**Tracked stair-climbing robot with a six-axis arm**

**Who needs it and why**
- Bomb disposal and hazardous-material teams must look at, pick up and move suspect objects inside buildings while people stay away.
- One operator drives and handles by camera picture, with no vehicle posture to set on stairs.

**What it must do**
- Climb and descend stairs up to 35°, with risers up to 200 mm.
- Drive at 1.2 m/s on the level.
- Lift 4 kg at 850 mm from the arm's shoulder without tipping on level ground.
- Grip objects up to 120 mm wide, with 90 N at the fingertips.
- Show the surroundings all round, and a close view of the gripper.
- Run 3 hours per charge: mostly looking and handling, with short drives.

**Limits**
- 1,000 × 550 × 800 mm at most with the arm folded.
- 45 kg at most; two people lift it into a van.
- Arm sealed to IP66; the whole robot works in rain.
- A stop command or a lost radio link cuts power to tracks and arm. The robot must not roll, and the arm must not drop.
- A worn track is changed on site with hand tools, without exposing electronics.

**Must fit**
- The arm runs from the teams' BB-2590 batteries: 28.8 V, 127 × 112 × 62 mm.
- Arm cameras sit on MIL-STD-1913 rails, 21.2 mm wide.
- Accessories plug into M12 sockets.

**Business**
- 60 robots a year.
- Premium product: reliability comes before price, but tooling must suit the small number.
- The maker is a small special-vehicle firm with general machining, fabrication, printing and electronics assembly; casting, moulding, forging, gear cutting and surface treatment can be bought in.

## Design

**What the brief turns into**

- I aim at 33 kg, but size the drives for 38 kg plus the 4 kg load, since early mass estimates grow.
- Stair drive with six driven wheels of 43 mm effective radius: 42 × 9.81 × sin 35° × 0.043 / 6 = 1.7 N m each. Where step edges touch only two segments, four wheels share it: 2.5 N m each.
- Step edges lie up to 200 / sin 35° = 349 mm apart. The base must span two of them, about 700 mm.
- The load asks 4 × 9.81 × 0.85 = 33 N m of the shoulder. I estimate 25 N m more for the arm itself, so 58 N m.

**Decisions**

1. **Three short segments.** A rigid 712 mm track spans two edges too, but at the top it tips about its middle, and its nose falls 356 × sin 35° = 204 mm. Driven flippers soften that, but someone must set them. Three segments with 152 mm wheelbases, joined by links of 128 mm, give the same 712 mm and fold over the edge. The front belt rises to a tip wheel whose axle stands about 238 mm up, above the highest riser.

2. **Hinges held by gas springs.** Eight one-way springs rest on their own end stops, so the robot stands level but folds on a stair. I estimate that, with the segments' own weight, they hold the middle segment against 70 N m; the loaded arm asks 58. The rear hinge folds 45° both ways. The front segment folds up only 21° on its links, because the camera dome would otherwise meet the arm's power box. The 6 mm link plates have a waist 45.5 mm above the floor for step edges to pass under.

3. **A gearmotor for each track.** One motor a side would need three times the torque and a drive through two moving hinges. A 122 mm motor won't fit in a wheel 42 mm wide, so the motors lie inside the trays. Two end to end leave 28 mm in a tray 272 mm wide inside. Each gives 2.2 N m rated and 3.7 peak, against 1.7 plus losses with all six pulling and 2.5 plus losses with four. Its brake holds 0.14 × 19 = 2.7 N m at the wheel.

4. **Pods that open from outside.** Rubber belts 50 mm wide run between 4 mm 6061 plates 53 mm apart. Acetal wheels have two rows of teeth with a smooth guiding rim between. One M8 bolt from outside holds each idler, so a belt comes off with the tray shut. A sliding roller tensions the rear and middle belts; a slot at the tip wheel tensions the front ones.

5. **Tight trays below, rain-shedding boxes above.** Folded 5052 sheet, 3 mm thick, needs no tooling. Tray ends are welded in, because motors and drivers sit near puddles. The boxes above have sealant, grommets and a taped door. They shed rain but would not stand a hose.

6. **The arm on the middle segment.** Here it has track ahead and behind. Reaching sideways, it overturns with about 58 − 10 × 9.81 × 0.20 = 38 N m about the track's edge; the other 27 kg hold it with 27 × 9.81 × 0.22 = 58 N m.

7. **Arm drives of our own, 50 mm across.** A strain-wave gear for 59 N m is typically 70 mm across or more, and each extra kilogram at the elbow adds 4 N m to a shoulder with 1 to spare. I nest a planetary stage of 11.14:1 inside the rotor and follow it with a 49:1 cycloid stage: 546:1. At an estimated 72% efficiency, 0.15 × 546 × 0.72 = 59 N m. The elbow needs about 36. The three outer drives use a faster winding for 23.5 N m; the wrist needs about 10. A crossed-roller bearing takes 245 N m of tilt. The brake holds 0.12 × 546 = 65 N m before friction.

8. **Slim tubes, bonded on spigots.** The upper link is a 22 × 2 mm 6061 tube. Its 7075 spigot sees 58,000 / 531 = 109 MPa, about double at the rounded root. The price is sag: 42,000 × 312 / (70,000 × 6,346) = 0.03 rad, about 20 mm at the load. The operator corrects that by eye.

9. **One actuator for both fingers.** It turns a 12-tooth pinion against a sector of a 52-tooth gear, and two equal gears tie the fingers together. With 85% efficiency, 9 × 52/12 × 0.85 = 33 N m; shared over two levers of 153 mm, that is 108 N at each tip.

10. **No cable runs outside across an arm joint.** Loops would snag and limit rotation. Power and data pass through slip rings and keyed contact blocks. Between trays, the chassis cores stand in a slack arch over the links' cross bars.

11. **Two supplies, one stop.** An 11.1 V, 12 Ah pack drives the tracks, since six motors at 9 A draw 54 A. The BB-2590 feeds the arm. A radio relay has one contact in each stop circuit, so either command or silence cuts both, and the spring brakes close.

**Making, at 60 a year**

- Trays, boxes, pod plates and links: laser-cut, folded where needed, then coated or anodised.
- Axles, trunnions, wheels and drive parts: turned and milled from bar. Side-port drive housings and gripper body: milled from 7075.
- Cycloid discs: hard-milled from hardened shafting, so no quench moves the lobes.
- Dome and camera hoods: sintered PA12; injection moulds would not pay.
- Belts: pressed in moulds with a core that comes apart.
- Bought: gearmotors, gas springs, frameless motors, ball bearings, slip rings, grip actuator, cameras, radios and batteries.

**Assembly and service**

1. Weld and coat the trays; fit trunnions, gearmotors and driver boards.
2. Join the trays with links and springs; add inner plates and driven wheels.
3. Lay each belt on with its idler loose, close the outer plate, bolt the idler and tension.
4. Wire the boxes on their decks; add dome and power box.
5. Build each arm drive from its output bearing back to its cap, then couple the arm from the pedestal outward.
6. In service, one door opens on the drive battery, a latch frees the arm battery, and fingers come off at a button.

**Check against the brief**

- Stairs, 35° and 200 mm: torque isn't shown for a whole flight. With four wheels pulling, it is above the rating but below the peak, so the motors' heating and uneven sharing have to be worked out. So does tipping back, from the centre of mass with the arm folded. Grip on the edges and the limited front fold are to be tested.
- Speed: met, 5 rev/s × 2π × 0.043 = 1.35 m/s.
- 4 kg at 850 mm: sideways tipping met by calculation. The shoulder torque has only 1 N m to spare, on an estimated arm weight and efficiency, so it is to be tested. At full stretch the arm asks about 70 N m, above rated and below the 78 peak. There the hinges have no reserve either. Whether the hinges hold the load, ahead and behind, is to be tested. So the arm's computer doesn't let a gripped object be lifted or carried further out than 850 mm; beyond that, the robot drives closer first.
- Grip: met, 108 N and over 200 mm between open tips. At 120 mm each tip pad leans out by about 23°, so their hold on smooth objects is to be tested.
- Views: the close view is met by the gripper's own camera. The dome pans endlessly and tilts −45° to 90°, but the arm's power box and battery mask it straight behind, by up to atan(120 / 224) = 28° to each side. A fixed camera on the back of the power box sees 60° to each side and fills that gap; it is wired to the arm's computer. So the all-round view is met but for the floor close behind: this camera looks over the rear box, and sees the floor only from about 1.1 m behind the robot. Nearer than that, the elbow camera must be turned. That is no steady view for reversing, so this gap stays open: the rear box needs a camera of its own.
- Three hours: to be tested. Chassis electronics take 27.5 W × 3 h = 83 of 133 Wh. The rest, less what the contactor's coil and the lamps take, is under 5 minutes of stairs at 600 W, or more time on the level. The arm has 288 Wh, or 96 W on average.
- Size: met, about 895 × 465 × 686 mm.
- Mass: met on estimate, about 38 kg against 45. That is the sum of the pieces by rough densities, without the cables; the 33 kg I aimed at is missed, and the growth the drives were sized for is used up. The tipping sum keeps the lighter 33, which is the worse case. Lifting by two is to be tested. Front and rear each have a folding handle, but between them the hinges would give until they reach their stops. So four slit steel sleeves with red flags, not in the model yet, are to come with the robot, 62 mm long for the rear and 68 for the front. For the lift they snap over the rods of the outer gas springs, which then can't shorten; they have to come off before it drives, or its ends can't fold up at the foot of a stair.
- Arm IP66 and work in rain: to be tested. The arm has lip seals at its drive outputs and O-rings in its caps and couplings; the chassis boxes only shed rain.
- Stop and holding: for the arm, met by the circuit and brakes with the load at 850 mm, 65 N m against 58. At full stretch it is missed: the shoulder's 65 N m brake needs the gears' friction against 70, and that isn't proved there or on a slope. The reach limit keeps a gripped object nearer, but holding mustn't hang on software. The shoulder needs a brake of 0.15 N m, which holds 0.15 × 546 = 82 N m without friction; a much stronger one would let the upper tube bend before it slips. It is thicker, so a longer shoulder drive has to be worked out for it. The circuit stops the tracks too, but on a stair four of their brakes may have to hold 2.5 N m each with 2.7. That is too close on an estimated mass: either the gearboxes' friction is measured and counted in, or the gearmotors need stronger brakes.
- Track change: met with hand tools and closed trays for the rear and middle belts. At the front, a brace must come off too; doing that on site is to be tested. Pressed on, its eyes would need a puller, so they slide on their posts, and loose sleeves keep them in the middle.
- BB-2590, camera rails and M12 sockets: met. The pocket is 127.8 × 62.8 mm for a battery of 127 × 62, the rails are 21.2 mm wide, and the sockets are M12.
- 60 a year: the processes suit the number, but capacity isn't shown. 60 × 6 × 2 = 720 cycloid discs a year are hard-milled, and their machine hours have to be worked out.
- Price: not costed. The six drives, with discs at an estimated 1,590 MPa on their flanks, are probably the costliest choice and need a life test.

The model that follows doesn't have the stronger shoulder brake or the rear box's camera yet. The robot isn't released without them, nor before its track brakes are shown to hold on a stair.

design.py (build123d, millimetres) builds the pieces and their assembly, and ends with product, the parts list, where each made piece names the folder of its shop programs. Its other words: bodies: what moves as one, the first standing still; joins: how the copies of a body hold; joints: a tree, each at 0 in the pose drawn; stops: copies that meet at the end of a range; loops: pins that close a linkage; couples: gears, screws, belts and cables; rolls: how it runs on the floor; cables: drawn only; order: each copy with the way it comes from, and how far; show: about six seconds of the product at work; along: threaded on before the wire is fixed; yearly: how many are made in a year; spec: the ratings, loads, sizes and flows of such a product; drives: what moves each axis; tools: tool points with their payload. Part 1 of 5:

FILE: design.py
"""Three-segment tracked robot with a six-axis manipulator arm, a pincer and a dome camera."""

from collections import defaultdict
from functools import cache
from math import acos, asin, atan2, cos, degrees, dist, hypot, pi, radians, sin, sqrt, tan

from build123d import *


# ---------------------------------------------------------------- Chassis sizes
# Each segment has its origin on the floor under its middle. "Out" is the distance from the centre plane.
AXLE_Z, HALF_BASE, LINK_SPAN = 58, 76, 128
FRONT_LIFT = 4.5  # the front links stand lifted by this angle, and the front segment dips to the floor
FRONT_DIP = degrees(asin(LINK_SPAN * sin(radians(FRONT_LIFT)) / (2 * HALF_BASE)))
FRONT_SAG, HINGE_SWING, FRONT_FOLD = FRONT_LIFT + FRONT_DIP, 45, 21  # the front folds up less far, and stops the dome short of the power box
# Each strut is a one-way gas spring that rests on its own end stop. Those to the middle segment (inner) pull, and let the link fold down;
# those to the end segments (outer) push, and let the segment fold up. Each with the least and most fold upward, and its force
# Against the arm reaching ahead, which asks 58 N m, the middle segment stays level up to 70: 38 from the front pair, 28 from the rear pair and segment, and 4 from its own weight.
STRUTS = {("Rear", "inner"): (-HINGE_SWING, 0, 180), ("Rear", "outer"): (0, HINGE_SWING, 160),
          ("Front", "inner"): (FRONT_SAG - HINGE_SWING, FRONT_LIFT, 130), ("Front", "outer"): (-FRONT_SAG, FRONT_FOLD, 200)}
SHEET, BEND_R, FLANGE = 3, 4, 22
BEND = SHEET + BEND_R
TRAY_X, TRAY_OUT, TRAY_FLOOR, TRAY_TOP, TRAY_LIP, TRAY_END_T = 104, 139, 30, 90, 46, 2
DECK_T, DECK_W, DECK_SCREWS = 2, 236, [(x, y) for x in (-30, 45) for y in (-99, 99)]
DECK_WINDOW, DECK_WINDOW_X = (126, 180), -3  # each box covers it all round
LOOM_Z, LOOM_Y, GROMMET_HOLE, LOOM_D, CORE_D = 66, 56, 20, 11.2, 3.6  # up to six cores to a loom; the holes let the plugs through
LOOM_REACH, LOOM_RISE, LOOM_TURN, LOOM_CLIMB = 30, 18, 45, 45  # between two trays the loom stands in a free arch, which the hinges draw out as they fold
FLOOR_COLLAR = 8  # the way down from each box stands above its floor, and is packed with sealant round the cores
TRACK_BOARD, TRACK_BOARD_X, STANDOFF_L = (90, 100), 12, 8

LINK_OUT, LINK_T, LINK_END_R, LINK_STEM, LINK_HEAD, LINK_EYES = 155, 6, 31, 18, 9, 25
LINK_HEIGHT = {"Rear": 131, "Front": 103}
ANCHOR_REACH, ANCHOR_Z = {"Rear": 43, "Front": 70}, 17
BARRELS = {"outer": (12, 72), "inner": (15, 94)}  # across, and from the eye to its end; a gas spring that pulls comes no slimmer or shorter
ROD_D, ROD_GUIDE, PISTON_L, EYE_D, STRUT_PIN_D = 4, 8, 4, 11, 6
LINK_WAIST, CROSS_BAR_D, CROSS_BAR_Z = -12.5, 10, -5  # a stair's nosing passes under the waist
TRUNNION_D, TRUNNION_COLLAR, BUSH_D, DRIVE_SPIGOT, IDLE_SPIGOT, SPIGOT_L, SPIGOT_PLAY = 44, 50, 48, 28, 14, 2.8, 0.1

INNER_OUT, INNER_T, POD_GAP, OUTER_T = 166, 4, 53, 4
POD_IN, POD_OUT = INNER_OUT + INNER_T, INNER_OUT + INNER_T + POD_GAP
POD_MID = POD_IN + POD_GAP / 2
PLATE_X, PLATE_END_R, PLATE_HALF_H, DRAIN_AT = 72, 43, 50, (-3, -26)
POSTS, FRONT_POST, POST_D = [(-33, 24), (-33, -24)], (1, 25), 8
SLIDE_X, SLIDE_BOLT, JOCKEY_Z, JOCKEY_D, CHEEK_T, FORK_FLOOR = 18, 8, 52, 24, 8, 16
SLIDE_DOWN, SLIDE_UP = 6, 9  # gives 3.4 mm of belt, and takes up 6.9
SKID_SCREW, SKID_BOSS, SKID_TOP = (20, -30), 11, -24
WHEEL_R, WHEEL_W, WHEEL_TEETH, RIM_W, NOTCH_R, DRIVE_SHAFT_D, AXLE_D = 41, 42, 13, 18, 5.3, 17, 15
SEAT_RELIEF_D, SEAT_RELIEF = 24, 0.5  # in a wheel, only the outer ring of a bearing 6902 meets the floor of its seat
BELT_W, BELT_T, CORD_DEPTH, LUG_H, LUG_FOOT, LUG_TOP, TOOTH_H = 50, 8, 2, 9, 15, 8, 4.5
TIP_ARM, TIP_LEAN, TIP_ARM_W, TIP_ARM_T, TIP_POSTS, BRACE_D = 192, 73.7, 30, 4, (76, 109), 10
TIP_TRAVEL = 8  # the slot under the washer, in which the front belt is tensioned
GEARMOTOR_D, GEARMOTOR_L, GEARMOTOR_PCD, GEARMOTOR_PILOT, GEARMOTOR_SHAFT, GEARMOTOR_FLAT, GEARMOTOR_OUT = 42, 122, 35, 25, 8, 3, 20

BOX_L, BOX_W, NOSE_W, BOX_H, BOX_LIP, CORNER_SCREW, CORNER_Z = 186, 240, 256, 94, 30, 14, (21, 73)
BOX_Z = TRAY_TOP + DECK_T
LID_Z = BOX_Z + BOX_H
BOX_X = {"rear": -28, "middle": 9, "front": 16}
DOOR_L, DOOR_W, LOCK_AT, LID_SCREW_Y, DOOR_RISE = 143, 212, (34, 10), 97, 1.4
TAPE_W, TAPE_T, SILL_W, HINGE_HALF, LEAF_T = 6, 2, 19.5, 75, 2  # the door lies on foam tape all round, and under its front edge on a sill
SLOPE_TOP, SLOPE_RUN = 76, 63
LIPO, CRADLE_FLOOR, FOAM_T = (70, 164, 48), 5.5, 2

PLATE_SIZE, PLATE_AT, PLATE_T = (203, 335), (21, 42.5), 4
STOP_CONTACTS = (-16, 10)  # the stop line crosses from the payload deck to the base plate on potted contacts
POWER_X, POWER_Y, POWER_TOP, FACET_RUN, FACET_ANGLE = (-45, 110), (-120, 35), 308, 48, 25  # its nose ends short of the dome's swing
FRAME_T, FRAME_W, GASKET_T, GASKET_SET = 4, 11, 1, 0.85
POWER_Z = LID_Z + SHEET + PLATE_T
BB2590, BB2590_AT, HOLDER_H, GUARD_H, GUARD_T = (127, 62, 112), (20, 78), 75, 172, 12
MAST_AT, MAST_D, MAST_Z, MAST_L, MAST_CLAMP_H, MAST_JAW = (-4, -133), 18, 285, 177, 20, 7
PEDESTAL_W, PEDESTAL_H, PEDESTAL_BOLTS, PEDESTAL_SOCKET_Z = 54, 26, (13, 22), 16

DOME_FOOT_D, DOME_FOOT_H, DOME_RING_D, DOME_RING_H, YOKE_D, YOKE_Z, BALL_R, BALL_Z, BALL_HALF, DOME_WALL = 158, 21, 168, 26, 144, 64, 71, 122, 47, 2.5

# ---------------------------------------------------------------- Arm sizes
ARM_X, ARM_Y, SHOULDER_Z = 72, -18, 389
UPPER_ARM, UPPER_RISE = 400, 10.6
FOREARM_LINK, FOREARM_RISE, ELBOW_OFFSET, ELBOW_FRONT = 265, 3.4, 37, 57
WRIST_ROLL = -4
TUBE_D, END_L, MALE_END_L = 22, 12, 20
TUBE_WALL, TUBE_SPIGOT, SPIGOT_BORE = 2, 36, 12
SPIGOT_ROOT, SPIGOT_BORE_L = 1.5, 24  # a spigot's root carries the link's moment: it is rounded, and the wide bore ends short of it

# Coupling between modules: a captive nut M38 x 1, a thin and a thick dowel that let it go on one way only, and a keyed contact block
PORT_D, PORT_PITCH, PORT_THREAD, RELIEF_D, RELIEF_L, PORT_SHOULDER = 38, 1, 4.7, 36.4, 1.5, 6.9
NUT_FLATS, NUT_L, NUT_LIP, HUB_D, LIP_D = 43, 8.5, 2, 33, 36.5
DOWEL_R, DOWEL_OUT, CONTACT_D, CONTACT_L, CONTACT_KEY, WIRE_D = 10.5, 4, 12, 4, 3, 8
DOWELS, KEY_SPOT = {4: (DOWEL_R, 0), 5: (-DOWEL_R, 0)}, [(CONTACT_D / 2, 0)]
FACE_RING, FACE_CORD, FACE_GROOVE, FACE_GROOVE_DEPTH = 30, 1.5, 2.1, 1.15

# Drive module, z from its cap toward its output
DRIVE_D, DRIVE_L, PORT_Z, PORT_X, OUTPUT_Z, NECK_BLEND = 50, 57, 25, 32, 61.5, 3
# Its inside
COVER_SEAT, BORE_D, BULKHEAD_SEAT, RING_SEAT, SENSOR_BORE = 46, 45, 44.7, 44.5, 43.6  # each piece passes the seats before its own
CAP_T, CAP_FLOOR, CAP_THREAD, CAP_PITCH, CAP_L, CAP_RELIEF, LEAD_FLAT = 2, 1, 47, 0.75, 6.5, 1.1, 18.6
FLEX_T, CHANNEL_R, CHANNEL_ARC, CHANNEL_CUTTER, PORT_SLOT = 0.4, 23.3, 12, 10, (11, 5)  # the flexible circuit's way: a channel in the bore, 0.8 deep or more, and a slot through the port
BOARD_D, BOARD_T, BOARD_Z, BOARD_SCREW_R = 40, 1, 4.2, 17.2
COVER_Z, COVER_TOP, COVER_END, COVER_BOSS, JOURNAL_D, ROTOR_BEARING_D, ROTOR_BEARING_Z, ROTOR_BEARING_W = 4.5, 7.5, 10.2, 10, 5, 8, 5, 2.5
BRAKE_D, BRAKE_Z, BRAKE_L, BRAKE_SQUARE = 30, 5.2, 6.5, 6
STATOR_BORE, STACK_Z, STACK_L, WINDING_D, WINDING_L, CUP_D, CUP_WALL, CUP_FLOOR = 30, 10.3, 7.8, 41, 2, 26.4, 1, (11.9, 12.8)
# Planetary stage, inside the rotor: the sun's teeth are shifted outward, the planets' and the ring's inward
FINE_MODULE, SUN_TEETH, PLANET_TEETH, FINE_SHIFT, FINE_BACKLASH, SUN_ADDENDUM, RING_ADDENDUM = 0.3, 7, 32, 0.6, 0.03, 0.7, 0.8
SUN_Z, SUN_SEAT, PLANET_Z, PLANET_W, PLANET_PIN, PLANET_PIN_L, PLANET_PLAY = 8.8, 2.5, 13.4, 4.4, 3, 10, 0.03
RING_TEETH, ORBIT_R = SUN_TEETH + 2 * PLANET_TEETH, FINE_MODULE * (SUN_TEETH + PLANET_TEETH) / 2
CARRIER_Z, CAM_BEARING_Z, BULKHEAD_Z, RING_Z, RING_L = 17.9, 19, 21.3, 24, 14.7
# Cycloid stage
LOBES, PIN_CIRCLE_R, NEEDLE_D, NEEDLE_L, RING_BORE, THROW = 49, 20, 1.5, 13.8, 39.9, 0.25
LOBE_OFFSET, LOBE_SHIFT = 0.02, 0.017  # the lobes are cut for needles thicker by the first a side, on a circle wider by the second: this leaves 0.003 at the tips and 0.007 on the flanks
RING_CLOSURE = 0.013  # on the radius: the pin ring closes by this when it is pressed into the housing
DISC_BAR, DISC_T, DISC_FLOAT, DISC_BORE, DISC_RACE = 40, 6.8, 0.1, 16.6, 15
ECCENTRICS, CAM_JOURNAL, CAM_END_D, END_BEARING_D, END_BEARING_L = (12, 11), 17, 8, 12, 8
OUTPUT_PINS, OUTPUT_PIN_D, OUTPUT_PIN_L, OUTPUT_PIN_R, OUTPUT_PIN_SEAT = 8, 6, 22, 12.5, 8
# Output: shaft, slip ring, crossed rollers between split races, and the clamp ring with the seal
SHAFT_D, SHAFT_COLLAR, SHAFT_END, SLIP_L, SEAL_OD, SEAL_W = 29, 33, 55.8, 5.7, 39, 2.5
MAIN_Z, MAIN_OD, RACE_W, RACE_GAP, ROLLERS, ROLLER_D, ROLLER_L = 46.7, 46, 3.8, 0.6, 22, 5, 4.8
CLAMP_THREAD, CLAMP_PITCH, CLAMP_RELIEF, CLAMP_PEGS = 47, 0.5, 0.8, (2, 1.5)
FLANGE_Z, FLANGE_GAP, FLANGE_SINK = MAIN_Z + 2 * RACE_W, 0.2, 4.1
FLANGE_SCREWS = [(DOWEL_R * cos(radians(a)), DOWEL_R * sin(radians(a))) for a in (60, 120, 240, 300)]
TONGUE_L, TONGUE_H, TONGUE_NEAR, TONGUE_FAR, TONGUE_SCREWS, INLINE_BACK = 16, 32, 12, 16, (-10, 10), 2

# Elbow bracket, x along the forearm from the elbow axis
ELBOW_HALF, ELBOW_COVER_T, ELBOW_R, ELBOW_FLOOR, RAIL_SLOPE, SLOPE_OUT, RAIL_ALONG = 24, 2, 26, 20, 30, 33, 39
ELBOW_SOCKETS, ELBOW_THREAD = {155: 7, 212: 0}, 12  # the angle of each face, and the socket's place along it; tapped right through
ELBOW_COVER_SCREWS = [(-12.5, 25.5), (47, 57.5), (52, 8), (-8, -20.5)]
SWITCH_SIZE, SWITCH_AT = (25, 25, 6), (20, 18)  # the cameras' switch, on the floor of its hollow

# Gripper, x from its coupling face
GRIP_BACK, GRIP_HALF, GRIP_TOP, GRIP_DECK, GRIP_FLOOR, GRIP_COVER_T, GRIP_WALL, WIRE_ROOM_TOP = 12, 27, 21, -7, -43, 3, 2.5, 13
GRIP_FLARE, TIP_PAD, TEST_PORT_AT = (33, 64), (18, 3), (11, -15)  # the leak-test screw, along the right flare and up
# Its inside: a pinion drives a sector on the left spindle, and above these two equal gears tie the spindles together
PIVOT_X, MODULE, TEETH, GEAR_W, BACKLASH = 80, 1.5, 24, 10, 0.1
SECTOR_MODULE, PINION_TEETH, SECTOR_TEETH, SECTOR_SPAN, SECTOR_SHIFT, SECTOR_W, SECTOR_HUB, SECTOR_HEX, PINION_Y = 1.25, 12, 52, 8, 0.3, 8, 12, 14, 1.5  # of the sector's teeth, SECTOR_SPAN are cut
GEAR_R = MODULE * TEETH / 2
PINION_X = PIVOT_X - sqrt((SECTOR_MODULE * (PINION_TEETH + SECTOR_TEETH) / 2) ** 2 - (GEAR_R - PINION_Y) ** 2)
ACTUATOR_D, ACTUATOR_L, ACTUATOR_SCREW_R, ACTUATOR_HEX, ACTUATOR_HEX_L, SPINDLE_D, SPINDLE_HEX, BUSH_L, GEAR_ROOM = 40, 47, 16, 10, 10, 12, 10, 15, 9
ODD_FLAT, ODD_FLAT_AT, SCREW_SEAL = 4.7, 70, (6.4, 0.8)
FINGER_L, FINGER_T, FINGER_HUB, FINGER_WEB, FINGER_OPEN, FINGER_WIDE, PAD_AT, PAD_ANGLE = 162, 16, 11, 8, 12, 42, 34, 30
SOCKET_X, SOCKET_Z, SOCKET_PLATE, SOCKET_SCREW, CAMERA_SOCKET_X, GRIP_RAIL_X = 34, 7, 26, 9.5, 22, 46
GRIP_COVER_SCREWS = [(16, -23), (16, 23), (PIVOT_X + 19, 0)]

# Hooded cameras, on MIL-STD-1913 rails
HOOD_L, HOOD_W, HOOD_H, HOOD_WALL, HOOD_RAKE, HOOD_FOOT = 64, 92, 38, 2.5, 10, 6
RAIL_L, RAIL_W, RAIL_NECK, RAIL_H, RAIL_SCREW, CLAMP_L, CLAMP_W, CLAMP_TOP = 40, 21.2, 15.7, 9, 12, 44, 36, 18
ELBOW_CAMERA_RISE, RISER_H = 6, 11

# ---------------------------------------------------------------- Features that many pieces share
PITCH = {2: 0.4, 2.5: 0.45, 3: 0.5, 4: 0.7, 5: 0.8, 6: 1, 8: 1.25, 12: 1.75}
CLEAR = {2: 2.4, 3: 3.4, 4: 4.5, 5: 5.5, 6: 6.6, 8: 8.5}
CLINCH = {4: (5.4, 7.9), 5: (6.4, 8.7)}  # self-clinching nuts: hole, body
NUT_HOLE = CLINCH[4][0]
# On the diameter. TIGHT still grips where the outer piece is aluminium or acetal at 70 C; RUN leaves an acetal bush its play when pressed in and warm.
PRESS, TIGHT, RING_PRESS, GLUE, RUN = 0.03, 0.08, 0.01, 0.06, 0.16
UP = (Align.CENTER, Align.CENTER, Align.MIN)
DOWN = (Align.CENTER, Align.CENTER, Align.MAX)
CUT = Mode.SUBTRACT
CENTRE = [(0, 0)]
FLIP, HERE = Rot(X=180), Location()


def polar(r, angle, about=(0, 0)):
    return about[0] + r * cos(radians(angle)), about[1] + r * sin(radians(angle))


def ring_of(r, count, start=0):
    return [polar(r, start + 360 * k / count) for k in range(count)]


def corners(x, y):
    return [(a * x, b * y) for a in (-1, 1) for b in (-1, 1)]


def top(z):
    return Plane.XY.offset(z)


def under(z):
    """A face that looks down, with x kept and y reversed, as seen from below."""
    return Plane((0, 0, z), (1, 0, 0), (0, 0, -1))


def flank(y):
    """A face that looks along y, away from the middle; its own x is x, and z runs up where y < 0."""
    return Plane((0, y, 0), (1, 0, 0), (0, 1 if y > 0 else -1, 0))


def end_face(x, way=None):
    """A face that looks along x; its own y is z."""
    way = way or (1 if x > 0 else -1)
    return Plane((x, 0, 0), (0, way, 0), (way, 0, 0))


def on(face, points):
    return [face.location * Pos(*p) for p in points]


def arc_through(points):
    return Edge.make_three_point_arc(*points)


def outline(points, on=Plane.XY):
    """A polygon; a third number rounds that corner."""
    with BuildSketch(on) as sketch:
        with BuildLine():
            Polyline(*[p[:2] for p in points], close=True)
        make_face()
        for x, y, r in (p for p in points if len(p) > 2):
            fillet(sketch.vertices().sort_by_distance((x, y, 0))[0], r)
    return sketch.sketch


def half_section(*points):
    """Half the section of a turned piece, from (diameter, z, [corner radius])."""
    return outline([(p[0] / 2, *p[1:]) for p in points], Plane.XZ)


def ring_section(bore, outside, z0, z1, lead=0.0):
    """Half the section of a plain ring or rod, with lead-in chamfers outside."""
    rim = [(outside - 2 * lead, z0), (outside, z0 + lead), (outside, z1 - lead), (outside - 2 * lead, z1)] if lead else [(outside, z0), (outside, z1)]
    return half_section((bore, z0), *rim, (bore, z1))


def block(x0, x1, y0, y1, z0, z1, mode=Mode.ADD):
    with Locations(((x0 + x1) / 2, (y0 + y1) / 2, (z0 + z1) / 2)):
        Box(abs(x1 - x0), abs(y1 - y0), abs(z1 - z0), mode=mode)


def bosses(face, points, d, height):
    with Locations(face), Locations(*points):
        Cylinder(d / 2, height, align=UP)


def holes(face, points, d, depth):
    with Locations(face), Locations(*points):
        Cylinder(d / 2, depth, align=DOWN, mode=CUT)


def tapped(face, points, size, depth):
    """Blind threads, drilled three pitches deeper."""
    holes(face, points, size, depth)
    holes(face, points, round(size - PITCH[size] + 0.001, 1), depth + 3 * PITCH[size])


def reamed(face, points, d, depth):
    """Blind fits, with room under the reamer."""
    holes(face, points, d, depth)
    holes(face, points, round(d - 0.2, 1), depth + 0.5)


def thread(d, start, end, male=False, pitch=None):
    return {"male": male, "d": d, "pitch": pitch or PITCH[d], "from": list(start), "to": list(end)}


def threads_in(face, points, size, depth):
    return [thread(size, face.from_local_coords((*p, 0)), face.from_local_coords((*p, -depth))) for p in points]


# ---------------------------------------------------------------- The list of pieces
PIECES, MAKERS = {}, {}
AL, AL_SHEET, AL_HARD, INOX, ALLOY, POM = "aluminium 6061-T6", "aluminium 5052-H32", "aluminium 7075-T6", "stainless steel 303", "alloy steel 42CrMo4", "acetal (POM)"
BLACK, SATIN, NYLON, BRIGHT = "#18191c paint", "#222327 anodised", "#1e1f22 plastic", "stainless steel"


def made(name, material, finish, maker, **more):
    PIECES[name] = {"folder": name.lower().replace(" ", "_"), "material": material, "finish": finish, **more}
    MAKERS[name] = maker


def bought(name, sold_as, maker, **more):
    PIECES[name] = {"bought": sold_as, **more}
    MAKERS[name] = maker


def unit(name, sold_as, maker, grams, finish=BRIGHT, material="stainless steel 304", **more):
    bought(name, sold_as, maker, grams=grams, finish=finish, material=material, **more)


# ---------------------------------------------------------------- Standard parts
HEADS = {  # across, high, key
    "ISO4762": {2: (3.8, 2, 1.5), 3: (5.5, 3, 2.5), 4: (7, 4, 3), 5: (8.5, 5, 4), 8: (13, 8, 6)},
    "ISO7380": {3: (5.7, 1.65, 2), 4: (7.6, 2.2, 2.5), 5: (9.5, 2.75, 3)},
    "ISO10642": {3: (6.72, 1.86, 2), 4: (8.96, 2.48, 2.5)},
    "ISO4017": {6: (10, 4, 0), 8: (13, 5.3, 0)},
    "TAPPING": {2.9: (5.5, 2.4, 2)}}
SCREW_NAMES = {"ISO4762": "Cap screw", "ISO7380": "Button screw", "ISO10642": "Countersunk screw", "ISO4017": "Hexagon bolt", "TAPPING": "Tapping screw"}


def make_screw(standard, d, length):
    across, high, key = HEADS[standard][d]
    with BuildPart() as screw:
        if standard == "ISO4017":
            with BuildSketch():
                RegularPolygon(across / 2, 6, major_radius=False)
            extrude(amount=high)
            revolve(half_section((0, 0), (1.2 * across, 0), (1.2 * across, high - 0.1 * across), (across - 0.4, high), (0, high)), Axis.Z, mode=Mode.INTERSECT)
        elif standard == "ISO10642":
            revolve(half_section((0, 0), (across, 0), (d, -high), (0, -high)), Axis.Z)
        elif standard == "ISO4762":
            revolve(half_section((0, 0), (across, 0), (across, 0.9 * high), (0.92 * across, high), (0, high)), Axis.Z)
        else:
            revolve(half_section((0, 0), (across, 0), (across, 0.15 * high), (0.85 * across, 0.6 * high), (0.5 * across, high), (0, high)), Axis.Z)
        Cylinder(d / 2, length, align=DOWN)
        if key:
            with BuildSketch(top(0 if standard == "ISO10642" else high)):
                RegularPolygon(key / 2, 6, major_radius=False)
            extrude(amount=-0.55 * high, mode=CUT)
    return screw.part


def screw(standard, d, length):
    size = f"{d}x{length}" if standard == "TAPPING" else f"M{d}x{length}"
    bought(name := f"{SCREW_NAMES[standard]} {size}", f"{standard} {size}", lambda: make_screw(standard, d, length), finish=BRIGHT)
    return name


def make_ring(bore, outside, z0, z1, lead=0.0):
    with BuildPart() as ring:
        revolve(ring_section(bore, outside, z0, z1, lead), Axis.Z)
    return ring.part


def make_steps(*points):
    """A bought round part, from its diameters and heights."""
    with BuildPart() as part:
        revolve(half_section(*points), Axis.Z)
    return part.part


def make_o_ring(bore, cord):
    with BuildPart() as ring:
        Torus((bore + cord) / 2, cord / 2)
    return ring.part


def o_ring(bore, cord):
    bought(name := f"O-ring {bore}x{cord}", f"ORING {bore}x{cord}", lambda: make_o_ring(bore, cord))
    return name


def dowel(d, length):
    bought(name := f"Dowel {d}x{length}", f"ISO2338 {d}x{length}", lambda: make_ring(0, d, 0, length, 0.3))
    return name


def hard_dowel(d, length):
    unit(name := f"Hardened dowel {d}x{length}", f"hardened dowel pin ISO 8734, {d} x {length}", lambda: make_ring(0, d, 0, length, 0.3), round(d * d * length / 162, 1), "steel", "bearing steel 100Cr6")
    return name


def clinch_nut(d):
    hole, body = CLINCH[d]
    bought(name := f"Clinch nut M{d}", f"CLINCH M{d}", lambda: make_steps((d, -0.9), (hole, -0.9), (hole, 0), (body, 0), (body, 2), (d, 2)), finish=BRIGHT)
    return name


def make_nut(d, across, high, collar=0):
    with BuildPart() as nut:
        with BuildSketch():
            RegularPolygon(across / 2, 6, major_radius=False)
        extrude(amount=high)
        if collar:
            revolve(half_section((0, high), (across - 0.6, high), (across - 2, high + collar), (0, high + collar)), Axis.Z)
        holes(top(high + collar), CENTRE, d, high + collar)
    return nut.part


def panel_nut(name, sold_as, d, pitch, across, high, grams, **more):
    unit(name, sold_as, lambda: make_nut(d, across, high), grams, threads=[thread(d, (0, 0, 0), (0, 0, high), pitch=pitch)], **more)


bought("Lock nut M6", "ISO7040 M6", lambda: make_nut(6, 10, 5.2, 1.8), finish=BRIGHT)
WASHER_T = 1.6


def washer(d):
    bore, outside, standard = {4: (4.3, 12, "DIN 7349 thick washer M4"), 6: (6.4, 12, "ISO7089 M6"), 8: (8.4, 21, "wide washer 8.4 x 21 x 1.6")}[d]
    more = {} if d == 6 else {"material": "stainless steel 304", "grams": round((outside ** 2 - bore ** 2) / 100, 1)}
    bought(name := f"Washer M{d}", standard, lambda: make_ring(bore, outside, 0, WASHER_T), finish=BRIGHT, **more)
    return name


def bearing(code, sold_as, bore, outside, width, **more):
    split = bore + 0.32 * (outside - bore)
    bought(f"Bearing {code} inner", sold_as, lambda: make_ring(bore, split, 0, width), **more)
    bought(f"Bearing {code} outer", sold_as, lambda: make_ring(split + 0.2, outside, 0, width), **more)


bearing("MR85", "miniature ball bearing MR85ZZ, 5 x 8 x 2.5", JOURNAL_D, ROTOR_BEARING_D, ROTOR_BEARING_W, grams=0.2, finish="steel", material="bearing steel 100Cr6")
bearing("688", "BEARING 688", 8, 16, 5)
bearing("6803", "BEARING 6803", 17, 26, 5)
bearing("6902", "BEARING 6902", 15, 28, 7)


# ---------------------------------------------------------------- Sheet metal
def folded(points, on):
    """The section of a bent sheet. The points follow one face; the metal lies to the left of them."""
    ways = [Vector(b[0] - a[0], b[1] - a[1]).normalized() for a, b in zip(points, points[1:])]
    near, far = [], []
    for k, p in enumerate(points):
        before, after = ways[max(k - 1, 0)], ways[min(k, len(ways) - 1)]
        mitre = (before + after) / (1 + before.dot(after))
        turn = before.cross(after).Z
        radii = [(BEND,), (BEND_R,)] if turn > 0.01 else [(BEND_R,), (BEND,)] if turn < -0.01 else [(), ()]
        near.append((*p, *radii[0]))
        far.append((p[0] - SHEET * mitre.Y, p[1] + SHEET * mitre.X, *radii[1]))
    return outline(near + far[::-1], on)


def on_flank(y, points):
    """Points given as (x, z), on flank(y)."""
    return [(x, z if y < 0 else -z) for x, z in points]


def on_end(way, points):
    """Points given as (y, z), on an end face that looks that way."""
    return [(y * way, z) for y, z in points]


MOTOR_SCREWS, IDLE_SCREWS = ring_of(GEARMOTOR_PCD / 2, 4, 45), ring_of(GEARMOTOR_PCD / 2, 2)
TRUNNION_SCREWS, POD_SCREWS = MOTOR_SCREWS[::2], MOTOR_SCREWS[1::2]  # two hold trunnion and gearmotor to the tray; two more come with the pod
REAR_ANCHOR, FRONT_ANCHOR = (HALF_BASE - reach for reach in ANCHOR_REACH.values())
BOARD_POSTS = corners(TRACK_BOARD[0] / 2 - 5, TRACK_BOARD[1] / 2 - 5)


def make_channel(*anchors):
    """Holds two gearmotors and their driver; its walls carry the pods, and are drilled only for its own struts. Its ends are TIG-welded in, tight all round."""
    y, z0, z1 = TRAY_OUT, TRAY_FLOOR, TRAY_TOP
    screws = [(a - HALF_BASE, b) for a, b in MOTOR_SCREWS] + [(a + HALF_BASE, b) for a, b in IDLE_SCREWS] + [(a, ANCHOR_Z) for a in anchors]
    with BuildPart() as tray:
        extrude(folded([(TRAY_LIP - y, z1), (-y, z1), (-y, z0), (y, z0), (y, z1), (y - TRAY_LIP, z1)], Plane.YZ), TRAY_X, both=True)
        holes(flank(-y), [(-HALF_BASE, AXLE_Z)], DRIVE_SPIGOT, 2 * y)
        holes(flank(-y), [(HALF_BASE, AXLE_Z)], IDLE_SPIGOT, 2 * y)
        holes(flank(-y), [(a, b + AXLE_Z) for a, b in screws], CLEAR[4], 2 * y)
        holes(top(z1), DECK_SCREWS, NUT_HOLE, SHEET)
        holes(top(z0 + SHEET), [(a + TRACK_BOARD_X, b) for a, b in BOARD_POSTS], 4.2, SHEET)
    return tray.part


def make_rear_tray():
    return make_channel(REAR_ANCHOR)


def make_tray():
    return make_channel(-REAR_ANCHOR, FRONT_ANCHOR)


def make_front_tray():
    return make_channel(-FRONT_ANCHOR)


def make_tray_end(loom_y):
    """Fills the channel, and rises between its lips to the deck"""
    y, z0, z1, lip = TRAY_OUT - SHEET, TRAY_FLOOR + SHEET, TRAY_TOP - SHEET, TRAY_OUT - TRAY_LIP
    half = [(y, z0, BEND_R), (y, z1, BEND_R), (lip, z1), (lip, TRAY_TOP)]
    with BuildPart() as end:
        extrude(outline(half + [(-p[0], *p[1:]) for p in half[::-1]], Plane.YZ), TRAY_END_T / 2, both=True)
        holes(end_face(TRAY_END_T / 2), [(loom_y, LOOM_Z)], GROMMET_HOLE, TRAY_END_T)
    return end.part


def make_tray_back():
    return make_tray_end(0)


def make_tray_front():
    return make_tray_end(LOOM_Y)


def plate_outline(length, width, corner=4, at=(0, 0)):
    with BuildSketch() as sketch, Locations(at):
        RectangleRounded(length, width, corner)
    return sketch.sketch


def make_deck():
    with BuildPart() as deck:
        extrude(plate_outline(2 * TRAY_X, DECK_W), DECK_T)
        extrude(plate_outline(*DECK_WINDOW, 6, (DECK_WINDOW_X, 0)), DECK_T, mode=CUT)
        holes(top(DECK_T), DECK_SCREWS, CLEAR[4], DECK_T)
    return deck.part


def make_track_board():
    with BuildPart() as board:
        extrude(plate_outline(*TRACK_BOARD, 3), 1.6)
        holes(top(1.6), BOARD_POSTS, 3.2, 1.6)
    return board.part


def shell(length, width):
    """Floor, two walls and two lips, open at both ends; with the holes for the corner screws."""
    y = width / 2
    extrude(folded([(BOX_LIP - y, BOX_H), (-y, BOX_H), (-y, 0), (y, 0), (y, BOX_H), (y - BOX_LIP, BOX_H)], Plane.YZ), length / 2, both=True)
    holes(flank(-y), [(way * (length / 2 - CORNER_SCREW), z) for way in (-1, 1) for z in CORNER_Z], CLEAR[4], width)


def floor_holes(segment, turn=lambda x, y: (x, y)):
    """The screws into the tray, the driver's way to them through the lips, and the way for the leads"""
    spots = [turn(x - BOX_X[segment], y) for x, y in DECK_SCREWS]
    holes(top(SHEET), spots, CLEAR[4], SHEET)
    holes(top(BOX_H), spots, 8.5, SHEET)
    holes(top(SHEET), [turn(-BOX_X[segment], 0)], GROMMET_HOLE, SHEET)


def ears(at, span):
    return [(at[0], at[1] - span / 2), (at[0], at[1] + span / 2)]


# What the boxes hold: place on the floor, and the span of its two screws
CRADLE, BREAKER, CONTACTOR, FUSES, CONTROLLER, VIDEO_HUB = ((-32, 0), 120), ((25, -52), 62), ((25, 52), 62), ((68, 0), 74), ((45, 0), 112), ((32, 0), 112)
BATTERY_X = -46
PANEL_X = DOOR_L + 1 - BOX_L / 2
PANEL_SCREWS = [(BOX_L / 2 - 8, y) for y in (-LID_SCREW_Y, LID_SCREW_Y)]
LID_SCREWS = corners(70, LID_SCREW_Y)
KNOBS, PLATE_SCREW = [(-68, 106), (114, -104), (114, 52)], (-68, -106)
NOSE_LID_SCREWS = corners(BOX_L / 2 - 17, NOSE_W / 2 - 17)
NOSE_CAMERAS, NOSE_BACK_SCREWS = [(-45, 69), (45, 69)], [(-20, 43), (20, 43)]  # the cameras look out above the front handle
SLOPE = Pos(-BOX_L / 2, 0, SLOPE_TOP) * Rot(Y=45)
SLOPE_L = round(SLOPE_RUN * sqrt(2))
SLOPE_SCREWS = [(CORNER_SCREW, -40), (CORNER_SCREW, -74)]


def make_rear_shell():
    with BuildPart() as box:
        shell(BOX_L, BOX_W)
        floor_holes("rear")
        holes(top(SHEET), ears(*CRADLE) + ears(*BREAKER) + ears(*CONTACTOR) + ears(*FUSES), NUT_HOLE, SHEET)
        holes(top(BOX_H), PANEL_SCREWS, NUT_HOLE, SHEET)
    return box.part


def make_middle_shell():
    """Its walls run on as cheeks for the sloping tail."""
    x, low = -BOX_L / 2, BEND + 1
    with BuildPart() as box:
        shell(BOX_L, BOX_W)
        cheek = [(x, SLOPE_TOP), (x - SLOPE_RUN, SLOPE_TOP - SLOPE_RUN, 2), (x - SLOPE_RUN + 12, 1, 2), (x - 3, 1), (x - 3, low), (x, low)]
        for y in (-BOX_W / 2, BOX_W / 2 - SHEET):
            extrude(outline(cheek, Plane.XZ.offset(-y)), SHEET, dir=(0, 1, 0))
        spots = [(SLOPE * Pos(a, 0, b)).position for a, b in SLOPE_SCREWS]
        holes(flank(-BOX_W / 2), [(p.X, p.Z) for p in spots], CLEAR[4], BOX_W)
        floor_holes("middle")
        holes(top(SHEET), ears(*CONTROLLER), NUT_HOLE, SHEET)
        holes(top(BOX_H), LID_SCREWS, NUT_HOLE, SHEET)
        holes(top(BOX_H), [(x - BOX_X["middle"], y) for x, y in (KNOBS[0], PLATE_SCREW)], CLINCH[5][1] + 0.8, SHEET)
    return box.part


def across(x, y):
    """The front shell lies across the robot: its own x is the robot's y."""
    return y, -x


def make_front_shell():
    with BuildPart() as box:
        shell(NOSE_W, BOX_L)
        floor_holes("front", across)
        holes(top(SHEET), [across(*p) for p in ears(*VIDEO_HUB)], NUT_HOLE, SHEET)
        holes(top(BOX_H), [across(*p) for p in NOSE_LID_SCREWS], NUT_HOLE, SHEET)
        holes(flank(-BOX_L / 2), NOSE_CAMERAS, 20, SHEET)
        holes(flank(-BOX_L / 2), NOSE_HANDLE_SCREWS, CLINCH[5][0], SHEET)
        holes(flank(-BOX_L / 2), [(x + way * 22, z) for x, z in NOSE_CAMERAS for way in (-1, 1)], CLEAR[3], SHEET)
        holes(flank(BOX_L / 2), on_flank(1, NOSE_BACK_SCREWS), 3, SHEET)
    return box.part


def panel(width, z0, z1, flange_z0, flange_z1, screws):
    """A wall that faces -x, with two flanges that take clinch nuts."""
    y = width / 2 - SHEET
    extrude(folded([(FLANGE, y), (0, y), (0, -y), (FLANGE, -y)], top(flange_z0)), flange_z1 - flange_z0, dir=(0, 0, 1))
    block(0, SHEET, BEND + 0.5 - y, y - BEND - 0.5, z0, z1)
    holes(flank(-y), screws, NUT_HOLE, 2 * y)


def end_wall(width, rise=SHEET):
    """Between the shell's lips it rises to the lid."""
    z, y = BOX_H - SHEET - 0.2, width / 2 - BOX_LIP - 0.5
    panel(width, SHEET + 0.2, z, BEND + 0.5, BOX_H - BEND - 0.5, [(CORNER_SCREW, z) for z in CORNER_Z])
    block(0, SHEET, -y, y, z - 1, z + rise)


BACK = end_face(0, -1)
HINGE_SCREWS, WHIP_SCREWS, WHIP_LEAD = [(-60, BOX_H - 14), (60, BOX_H - 14)], [(-44, 76), (-44, 86)], (-44, 64)
HANDLE_Z, HANDLE_SCREWS = 64, [(y, z) for y in (-36, 36) for z in (30, 48)]
NOSE_HANDLE_Z = 50
NOSE_HANDLE_SCREWS = [(y, z + NOSE_HANDLE_Z - HANDLE_Z) for y, z in HANDLE_SCREWS]
RADIO_AT, RADIO_LEAD, SLOPE_SWITCH, RADIO_SIZE, RADIO_SPAN = (20, -30), (20, -30), (35, -70), (48, 110, 16), 124
BULKHEAD_LEAD = (20, 34)
RADIO_SCREWS = [(RADIO_AT[0] + way * RADIO_SPAN / 2, RADIO_AT[1]) for way in (-1, 1)]


def make_end_panel():
    with BuildPart() as wall:
        end_wall(BOX_W)
    return wall.part


def make_tail_panel():
    with BuildPart() as wall:
        end_wall(BOX_W, SHEET + 0.2)
        block(0, SHEET, -HINGE_HALF - DOOR_RISE, HINGE_HALF + DOOR_RISE, BOX_H - LEAF_T, BOX_H, CUT)  # the tape follows the hinge's leaf into this step
        holes(BACK, HINGE_SCREWS, 3, SHEET)
        holes(BACK, HANDLE_SCREWS, CLINCH[5][0], SHEET)
    return wall.part


def make_bulkhead_panel():
    with BuildPart() as wall:
        end_wall(BOX_W)
        holes(BACK, [BULKHEAD_LEAD], GROMMET_HOLE, SHEET)
    return wall.part


def make_nose_panel():
    with BuildPart() as wall:
        end_wall(BOX_L)
    return wall.part


def make_antenna_panel():
    with BuildPart() as wall:
        end_wall(BOX_L)
        holes(BACK, WHIP_SCREWS, CLEAR[3], SHEET)
        holes(BACK, [WHIP_LEAD], 6, SHEET)
    return wall.part


def make_slope_panel():
    with BuildPart() as wall:
        panel(BOX_W, -SLOPE_L, -4, 5 - SLOPE_L, -28, SLOPE_SCREWS)
        holes(BACK, RADIO_SCREWS, NUT_HOLE, SHEET)
        holes(BACK, [RADIO_LEAD], 14, SHEET)
        holes(BACK, [SLOPE_SWITCH], 16, SHEET)
    return wall.part


DOOR_SCREWS = [(12 - BOX_L / 2, y) for y, _ in HINGE_SCREWS]
KEY_AT, BUTTON_AT, LAMPS = (72, 42), (76, 8), [(72, -18), (72, -40)]


def make_door():
    with BuildPart() as door:
        extrude(plate_outline(DOOR_L - 1, DOOR_W, 3, ((DOOR_L + 1 - BOX_L) / 2, 0)), SHEET)
        holes(top(SHEET), [LOCK_AT], 16, SHEET)
        holes(top(SHEET), DOOR_SCREWS, 3, SHEET)
    return door.part


def make_switch_panel():
    with BuildPart() as lid:
        extrude(plate_outline(BOX_L / 2 - PANEL_X, BOX_W - 2 * BEND, 3, ((PANEL_X + BOX_L / 2) / 2, 0)), SHEET)
        holes(top(SHEET), PANEL_SCREWS, CLEAR[4], SHEET)
        holes(top(SHEET), [KEY_AT], 16, SHEET)
        holes(top(SHEET), [BUTTON_AT, *LAMPS], 8, SHEET)
    return lid.part


SILL_X = PANEL_X - 1.5 - TAPE_W


def make_door_sill():
    """Bonded under the switch panel's edge, flush with the shell's lips: it closes the seam from below, and the lock's cam catches under it"""
    with BuildPart() as sill:
        extrude(plate_outline(SILL_W, BOX_W - 2 * BOX_LIP - 0.6, 1, (SILL_X + SILL_W / 2, 0)), SHEET)
    return sill.part


def make_door_seal():
    """Stuck under the door, and over the hinge's leaf; drawn at its free thickness."""
    x0, x1, y = 1 - BOX_L / 2, PANEL_X - 1, BOX_W / 2 - BOX_LIP + 2 * TAPE_W
    with BuildPart() as seal:
        block(x0, x1, -y, y, -TAPE_T, 0)
        block(x0, x0 + TAPE_W, -HINGE_HALF - TAPE_T, HINGE_HALF + TAPE_T, -TAPE_T - LEAF_T, 0)
        block(x0 + TAPE_W, x1 - TAPE_W, TAPE_W - y, y - TAPE_W, -TAPE_T, 0, CUT)
        block(x0, x0 + TAPE_W, -HINGE_HALF, HINGE_HALF, -LEAF_T, 0, CUT)
    return seal.part


LID_BOLTS, LID_SINK = [(x + BOX_X["middle"], y) for x, y in LID_SCREWS], 9


def make_payload_deck():
    with BuildPart() as lid:
        extrude(plate_outline(PLATE_SIZE[0] + 4, BOX_W + 4, 6, (PLATE_AT[0] - 2, 0)), SHEET)
        with Locations(top(SHEET)), Locations(*LID_BOLTS):
            CounterSinkHole(CLEAR[4] / 2, LID_SINK / 2, SHEET, 90)
        holes(top(SHEET), FRAME_SCREWS, 9, SHEET)  # for the heads under the base plate
        holes(top(SHEET), [*KNOBS, PLATE_SCREW], CLINCH[5][0], SHEET)
        contact_seat(Plane((*STOP_CONTACTS, SHEET)))
        holes(top(SHEET), [p for p in PLATE_THREADS if abs(p[1]) < BOX_W / 2], 6, SHEET)  # for the tips of the screws in the base plate
    return lid.part


DOME_SCREWS = ring_of(62, 4, 45)


def make_nose_lid():
    with BuildPart() as lid:
        extrude(plate_outline(BOX_L, NOSE_W), SHEET)
        holes(top(SHEET), NOSE_LID_SCREWS, CLEAR[4], SHEET)
        holes(top(SHEET), DOME_SCREWS, CLEAR[3], SHEET)
        holes(top(SHEET), CENTRE, 100, SHEET)
    return lid.part


for name, maker in (("Tray", make_tray), ("Rear tray", make_rear_tray), ("Front tray", make_front_tray), ("Tray back", make_tray_back), ("Tray front", make_tray_front), ("Deck", make_deck),
                    ("Rear shell", make_rear_shell), ("Middle shell", make_middle_shell), ("Front shell", make_front_shell), ("End panel", make_end_panel),
                    ("Tail panel", make_tail_panel), ("Bulkhead panel", make_bulkhead_panel), ("Nose panel", make_nose_panel), ("Antenna panel", make_antenna_panel), ("Slope panel", make_slope_panel),
                    ("Door", make_door), ("Switch panel", make_switch_panel), ("Door sill", make_door_sill), ("Payload deck", make_payload_deck), ("Nose lid", make_nose_lid)):
    made(name, AL_SHEET, BLACK, maker)
unit("Door seal", f"self-adhesive closed-cell EPDM foam tape {TAPE_W} x {TAPE_T}", make_door_seal, 2, "black rubber", "foam")
made("Track board", "FR4", "green plastic", make_track_board)

# ---------------------------------------------------------------- Track pods; flat pieces lie with x forward and y up
WHEELS = [(-HALF_BASE, 0), (HALF_BASE, 0)]
TIP = polar(TIP_ARM, TIP_LEAN, WHEELS[1])
SLIDE_TAPS, SLIDE_THREAD = [(-SLIDE_BOLT, 0), (SLIDE_BOLT, 0)], 14
SLIDE_BOLTS = [(SLIDE_X + x, y) for x, y in SLIDE_TAPS]
STAGGER = 90 / WHEEL_TEETH  # each row of teeth lies a quarter pitch off the middle
NOTCHES = ring_of(WHEEL_R - 0.5, WHEEL_TEETH, STAGGER)
WHEEL_WINDOWS, WHEEL_WINDOW_D, WHEEL_RECESS, WHEEL_WEB = ring_of(24.8, 6, 30), 17, (35.5, 63), 8
TRUNNION_WINDOWS, TRUNNION_WINDOW_D = ring_of(13, 6, 30), 11


def pod_plate(thick, posts):
    rise = PLATE_HALF_H - PLATE_END_R
    crown = (PLATE_X ** 2 + rise ** 2) / (2 * rise)
    x, y = polar(PLATE_END_R, degrees(acos(PLATE_X / crown)), (PLATE_X, 0))
    with BuildSketch() as oval:
        with BuildLine():
            for way in (-1, 1):
                ThreePointArc((-x, way * y), (0, way * PLATE_HALF_H), (x, way * y))
                ThreePointArc((way * x, -y), (way * (PLATE_X + PLATE_END_R), 0), (way * x, y))
        make_face()
    extrude(oval.sketch, thick, dir=(0, 0, 1))
    holes(top(thick), posts, CLEAR[4], thick)
    holes(top(thick), SLIDE_BOLTS, CLEAR[6], thick)
    holes(top(thick), WHEELS[1:], CLEAR[8], thick)


def make_outer_plate():
    with BuildPart() as plate:
        pod_plate(OUTER_T, POSTS)
        holes(top(OUTER_T), WHEELS[:1], CLEAR[8], OUTER_T)
        holes(top(OUTER_T), [DRAIN_AT], 5, OUTER_T)
    return plate.part


def make_front_outer_plate():
    with BuildPart() as plate:
        pod_plate(OUTER_T, [*POSTS, FRONT_POST])
        holes(top(OUTER_T), WHEELS[:1], CLEAR[8], OUTER_T)
    return plate.part


def make_inner_plate():
    with BuildPart() as plate:
        pod_plate(INNER_T, [*POSTS, FRONT_POST] + [(x - HALF_BASE, y) for x, y in POD_SCREWS])
        holes(top(INNER_T), [(x - HALF_BASE, y) for x, y in TRUNNION_SCREWS], 7.4, INNER_T)
        holes(top(INNER_T), WHEELS[:1], 22, INNER_T)
        holes(top(INNER_T), [SKID_SCREW], 3.6, INNER_T)
        with BuildSketch(), Locations(WHEELS[1]):  # windows that let dirt out
            with PolarLocations(23, 5):
                Circle(10)
        extrude(amount=INNER_T, mode=CUT)
        holes(top(INNER_T), [(-17, 0), (-8, -28), (34, 28), (40, -30)], 20, INNER_T)
    return plate.part


def make_wheel():
    """Two staggered rows of teeth, with a smooth rim between them that guides the belt."""
    half = WHEEL_W / 2
    with BuildPart() as wheel:
        Cylinder(WHEEL_R, WHEEL_W)
        holes(top(half), CENTRE, DRIVE_SHAFT_D, WHEEL_W)
        holes(top(half), WHEEL_WINDOWS, WHEEL_WINDOW_D, WHEEL_W)
        for face in (top(half), under(-half)):
            holes(face, CENTRE, 28 - TIGHT, 7)
            holes(face, CENTRE, SEAT_RELIEF_D, half - HUB_END)
            holes(face, NOTCHES, 2 * NOTCH_R, half - RIM_W / 2)
        for z0, z1 in ((-half, -WHEEL_WEB / 2), (WHEEL_WEB / 2, half)):
            revolve(ring_section(*WHEEL_RECESS, z0, z1), Axis.Z, mode=CUT)
        block(0, DRIVE_SHAFT_D / 2 + 2.3, -2.5, 2.5, -half, half, CUT)  # DIN 6885 keyway
    return wheel.part


OVAL_RUN = [(*WHEELS[0], WHEEL_R), (*WHEELS[1], WHEEL_R), (SLIDE_X, JOCKEY_Z, JOCKEY_D / 2)]

FRONT_RUN = [(*WHEELS[0], WHEEL_R), (*WHEELS[1], WHEEL_R), (*TIP, WHEEL_R)]


def wraps(run):
    """For each wheel of a belt, anticlockwise: the wheel, and the angles at which the belt meets and leaves it."""
    leave = [degrees(atan2(b[1] - a[1], b[0] - a[0]) - acos((a[2] - b[2]) / dist(a[:2], b[:2]))) for a, b in zip(run, run[1:] + run[:1])]
    return [(wheel, leave[k - 1], leave[k - 1] + (leave[k] - leave[k - 1]) % 360) for k, wheel in enumerate(run)]


def belt_stations(run, count, start):
    """Evenly spaced places on the belt's inner face: x, y, the angle of the outward normal, and the wheel there (or None)."""
    turns, legs = wraps(run), []
    for k, (wheel, a0, a1) in enumerate(turns):
        ahead = turns[(k + 1) % len(turns)][0]
        legs.append((radians(a1 - a0) * (wheel[2] + CORD_DEPTH), k, a0, a1))
        legs.append((dist(polar(wheel[2], a1, wheel), polar(ahead[2], a1, ahead)), k, a1, None))
    length, stations = sum(leg[0] for leg in legs), []
    for n in range(count):
        s = (legs[0][0] + start + n * length / count) % length
        for span, k, a0, a1 in legs:
            if s <= span:
                break
            s -= span
        angle = a0 if a1 is None else a0 + (a1 - a0) * s / span
        stations.append((*polar(s * (a1 is None), angle + 90, polar(run[k][2], angle, run[k])), angle, None if a1 is None else k))
    return stations


FIRST_TOOTH = -pi / 2 * (WHEEL_R + CORD_DEPTH)  # at the back of the driven wheel
# run, lugs outside, teeth inside, and where the first lug lies along the bottom run
OVAL_BELT = (OVAL_RUN, 14, 28, 0)
FRONT_BELT = (FRONT_RUN, 21, 43, 2 * HALF_BASE + radians(FRONT_DIP) * (WHEEL_R + CORD_DEPTH))


def belt_outline(run, grow):
    turns = wraps(run)
    with BuildSketch() as sketch:
        with BuildLine():
            for (wheel, a0, a1), (ahead, _, _) in zip(turns, turns[1:] + turns[:1]):
                ThreePointArc(*[polar(wheel[2] + grow, a, wheel) for a in (a0, (a0 + a1) / 2, a1)])
                Line(polar(wheel[2] + grow, a1, wheel), polar(ahead[2] + grow, a1, ahead))
        make_face()
    return sketch.sketch


def make_lug():
    with BuildPart() as lug:
        for out, foot, width in ((BELT_T - 3, LUG_FOOT + 2, BELT_W - 0.4), (BELT_T + LUG_H, LUG_TOP, BELT_W - 9)):
            with BuildSketch(Plane.YZ.offset(out)):
                Rectangle(foot, width)
        loft(ruled=True)
    return lug.part


def spots(stations):
    return [Location((x, y, 0), angle) for x, y, angle, _ in stations]


def tooth_row(run, teeth, side):
    """The section of the belt's teeth at one of its edges."""
    with BuildSketch() as row, Locations(*spots(belt_stations(run, teeth, FIRST_TOOTH + side * radians(STAGGER) * (WHEEL_R + CORD_DEPTH)))):
        Polygon((1, -4), (1, 4), (-TOOTH_H, 2.3), (-TOOTH_H, -2.3), align=None)
    return row.sketch


def make_belt(run, lugs, teeth, start):
    """Polyester cord lies in the charge, CORD_DEPTH under the inner face; the belt is drawn as plain rubber"""
    lug = make_lug()
    with BuildPart() as belt:
        extrude(belt_outline(run, BELT_T - 1), BELT_W / 2, both=True)
        with BuildSketch() as ribs, Locations(*spots(s for k, s in enumerate(belt_stations(run, 6 * lugs, start)) if k % 6 in (2, 3, 4))), Locations((BELT_T - 1, 0)):
            Rectangle(2, 3.5)
        extrude(amount=BELT_W / 2 - 3, both=True)
        extrude(belt_outline(run, 0), BELT_W / 2, both=True, mode=CUT)
        for side in (-1, 1):
            extrude(Pos(Z=side * BELT_W / 2) * tooth_row(run, teeth, side), BELT_W / 2 - RIM_W / 2 - 1, dir=(0, 0, -side))
        with Locations(*spots(belt_stations(run, lugs, start))):
            add(lug)
    return belt.part


def make_track():
    return make_belt(*OVAL_BELT)


def make_front_track():
    return make_belt(*FRONT_BELT)


TRUNNION_L, COLLAR_L = INNER_OUT - TRAY_OUT, LINK_OUT - TRAY_OUT - 0.2


def trunnion(bore, spigot):
    """Its spigot sits in the tray's wall."""
    d, journal = spigot - SPIGOT_PLAY, TRUNNION_D - RUN
    return half_section((bore, -SPIGOT_L), (d - 0.6, -SPIGOT_L), (d, 0.3 - SPIGOT_L), (d, 0), (TRUNNION_COLLAR, 0), (TRUNNION_COLLAR, COLLAR_L), (journal, COLLAR_L), (journal, TRUNNION_L - 0.8),
                        (TRUNNION_D - 1.6, TRUNNION_L), (bore, TRUNNION_L))


def make_drive_trunnion():
    """Spaces the pod from the tray and carries a link outside; inside it centres the gearmotor's pilot to the drive shaft's bearing"""
    with BuildPart() as part:
        revolve(trunnion(22, DRIVE_SPIGOT), Axis.Z)
        holes(top(TRUNNION_L), CENTRE, 26 - RING_PRESS, 5)
        holes(under(-SPIGOT_L), CENTRE, GEARMOTOR_PILOT + 0.03, SPIGOT_L)
        holes(top(TRUNNION_L), MOTOR_SCREWS, CLEAR[4], TRUNNION_L)
    return part.part


def make_idle_trunnion():
    """Tapped right through: a short screw holds it to the tray for good, and the idler's bolt goes into it from outside"""
    with BuildPart() as part:
        revolve(trunnion(8, IDLE_SPIGOT), Axis.Z)
        holes(top(TRUNNION_L), TRUNNION_WINDOWS, TRUNNION_WINDOW_D, TRUNNION_L)
        tapped(under(0), IDLE_SCREWS, 4, 9)
    return part.part


SEAT = WHEEL_W / 2 - 7  # from the wheel's middle to its bearing seats
HUB_END = SEAT - SEAT_RELIEF
AXLE_SEAT, KEY_L, KEY_SEAT_W = AXLE_D + RING_PRESS, 20, 4.98


D_BORE_L = 15


def motor_flat(play):
    """The section of the gearmotor's shaft."""
    with BuildSketch() as section:
        Circle((GEARMOTOR_SHAFT + play) / 2)
        with Locations((GEARMOTOR_FLAT + play / 2 + GEARMOTOR_SHAFT / 2, 0)):
            Rectangle(GEARMOTOR_SHAFT, GEARMOTOR_SHAFT, mode=CUT)
    return section.sketch


def make_drive_shaft():
    """z = 0 lies in the middle of the wheel. A broached D-bore takes the torque from the gearmotor's flat"""
    d, foot, collar = DRIVE_SHAFT_D, TRAY_OUT + 2.5 - POD_MID, INNER_OUT - POD_MID
    with BuildPart() as shaft:
        revolve(half_section((0, foot), (d - 1, foot), (d + RING_PRESS, foot + 0.5), (d + RING_PRESS, collar), (d + 2.5, collar), (d + 2.5, -HUB_END), (d - 0.04, -HUB_END), (d - 0.04, SEAT - 1.3), (d - 1.6, SEAT - 0.5),
                             (CLEAR[8], SEAT - 0.5), (CLEAR[8], foot + D_BORE_L), (0, foot + D_BORE_L)), Axis.Z)
        extrude(Pos(Z=foot) * motor_flat(0.04), D_BORE_L, mode=CUT)
        with BuildSketch(end_face(d / 2)):
            SlotOverall(KEY_L, KEY_SEAT_W, rotation=90)
        extrude(amount=-3, mode=CUT)
    return shaft.part


def make_key():
    with BuildPart() as key:
        with BuildSketch(end_face(DRIVE_SHAFT_D / 2 - 3)):
            SlotOverall(KEY_L, 5, rotation=90)
        extrude(amount=5)
    return key.part


def make_stub():
    end = POD_GAP / 2
    with BuildPart() as stub:
        revolve(half_section((8, SEAT), (AXLE_D - 1, SEAT), (AXLE_SEAT, SEAT + 0.5), (AXLE_SEAT, WHEEL_W / 2), (AXLE_D + 4, WHEEL_W / 2), (AXLE_D + 4, end), (8, end)), Axis.Z)
    return stub.part


def axle_section(length, bore):
    end, shoulder = length / 2, DRIVE_SHAFT_D - 0.5
    half = [(shoulder, SEAT), (AXLE_SEAT, SEAT), (AXLE_SEAT, end - 0.5), (AXLE_D - 1, end), (bore, end)]
    return half_section(*half, *[(d, -z) for d, z in half[::-1]])


TIP_GAP, ROD_END_SEAT = POD_GAP - 2 * TIP_ARM_T, 9


def make_idler_axle():
    """One bolt runs through it from the outer plate, so that a belt is changed with the tray shut"""
    with BuildPart() as axle:
        revolve(axle_section(POD_GAP, CLEAR[8]), Axis.Z)
    return axle.part


def make_tip_axle():
    end = TIP_GAP / 2
    with BuildPart() as axle:
        revolve(axle_section(TIP_GAP, 0), Axis.Z)
        for face in (top(end), under(-end)):
            tapped(face, CENTRE, 8, end - 8.5)
    return axle.part


def make_axle_spacer():
    """Keeps an idler's bearing against the axle's shoulder"""
    return make_ring(AXLE_D + 0.1, AXLE_D + 4, 0, (POD_GAP - WHEEL_W) / 2)


def make_axle_shim():
    """The same, beside a tip arm"""
    return make_ring(AXLE_D + 0.1, AXLE_D + 4, 0, (TIP_GAP - WHEEL_W) / 2)


def make_spacer(d, length, size, depth):
    with BuildPart() as post:
        revolve(ring_section(0, d, -length / 2, length / 2, 0.4), Axis.Z)
        for face in (top(length / 2), under(-length / 2)):
            tapped(face, CENTRE, size, depth)
    return post.part


def make_post(d, length, size, depth):
    """A spacer with a seat in its middle, on which a rod end slides."""
    with BuildPart() as post:
        add(make_spacer(d - 0.4, length, size, depth))
        revolve(ring_section(0, d - 0.03, -ROD_END_SEAT / 2, ROD_END_SEAT / 2, 0.3), Axis.Z)
    return post.part


def make_pod_post():
    return make_post(POST_D, POD_GAP, 4, 10)


def make_tip_post():
    return make_post(POST_D + 2, TIP_GAP, 6, 12)


def make_cross_bar():
    return make_spacer(CROSS_BAR_D, 2 * LINK_OUT, 6, 12)


BRACE_TOP = polar(TIP_POSTS[1], TIP_LEAN, WHEELS[1])
BRACE_SPAN, ROD_END_L, ROD_END_W = dist(POSTS[0], BRACE_TOP), 18, 8


def make_brace():
    return make_spacer(BRACE_D, BRACE_SPAN - 2 * ROD_END_L, 6, 14)


def make_rod_end(bore):
    with BuildPart() as end:
        Cylinder(bore / 2 + 3.5, ROD_END_W)
        bosses(end_face(3), CENTRE, 7.5, ROD_END_L - 3)
        bosses(end_face(ROD_END_L), CENTRE, 6, 12)
        Cylinder(bore / 2, 10, mode=CUT)
    return end.part
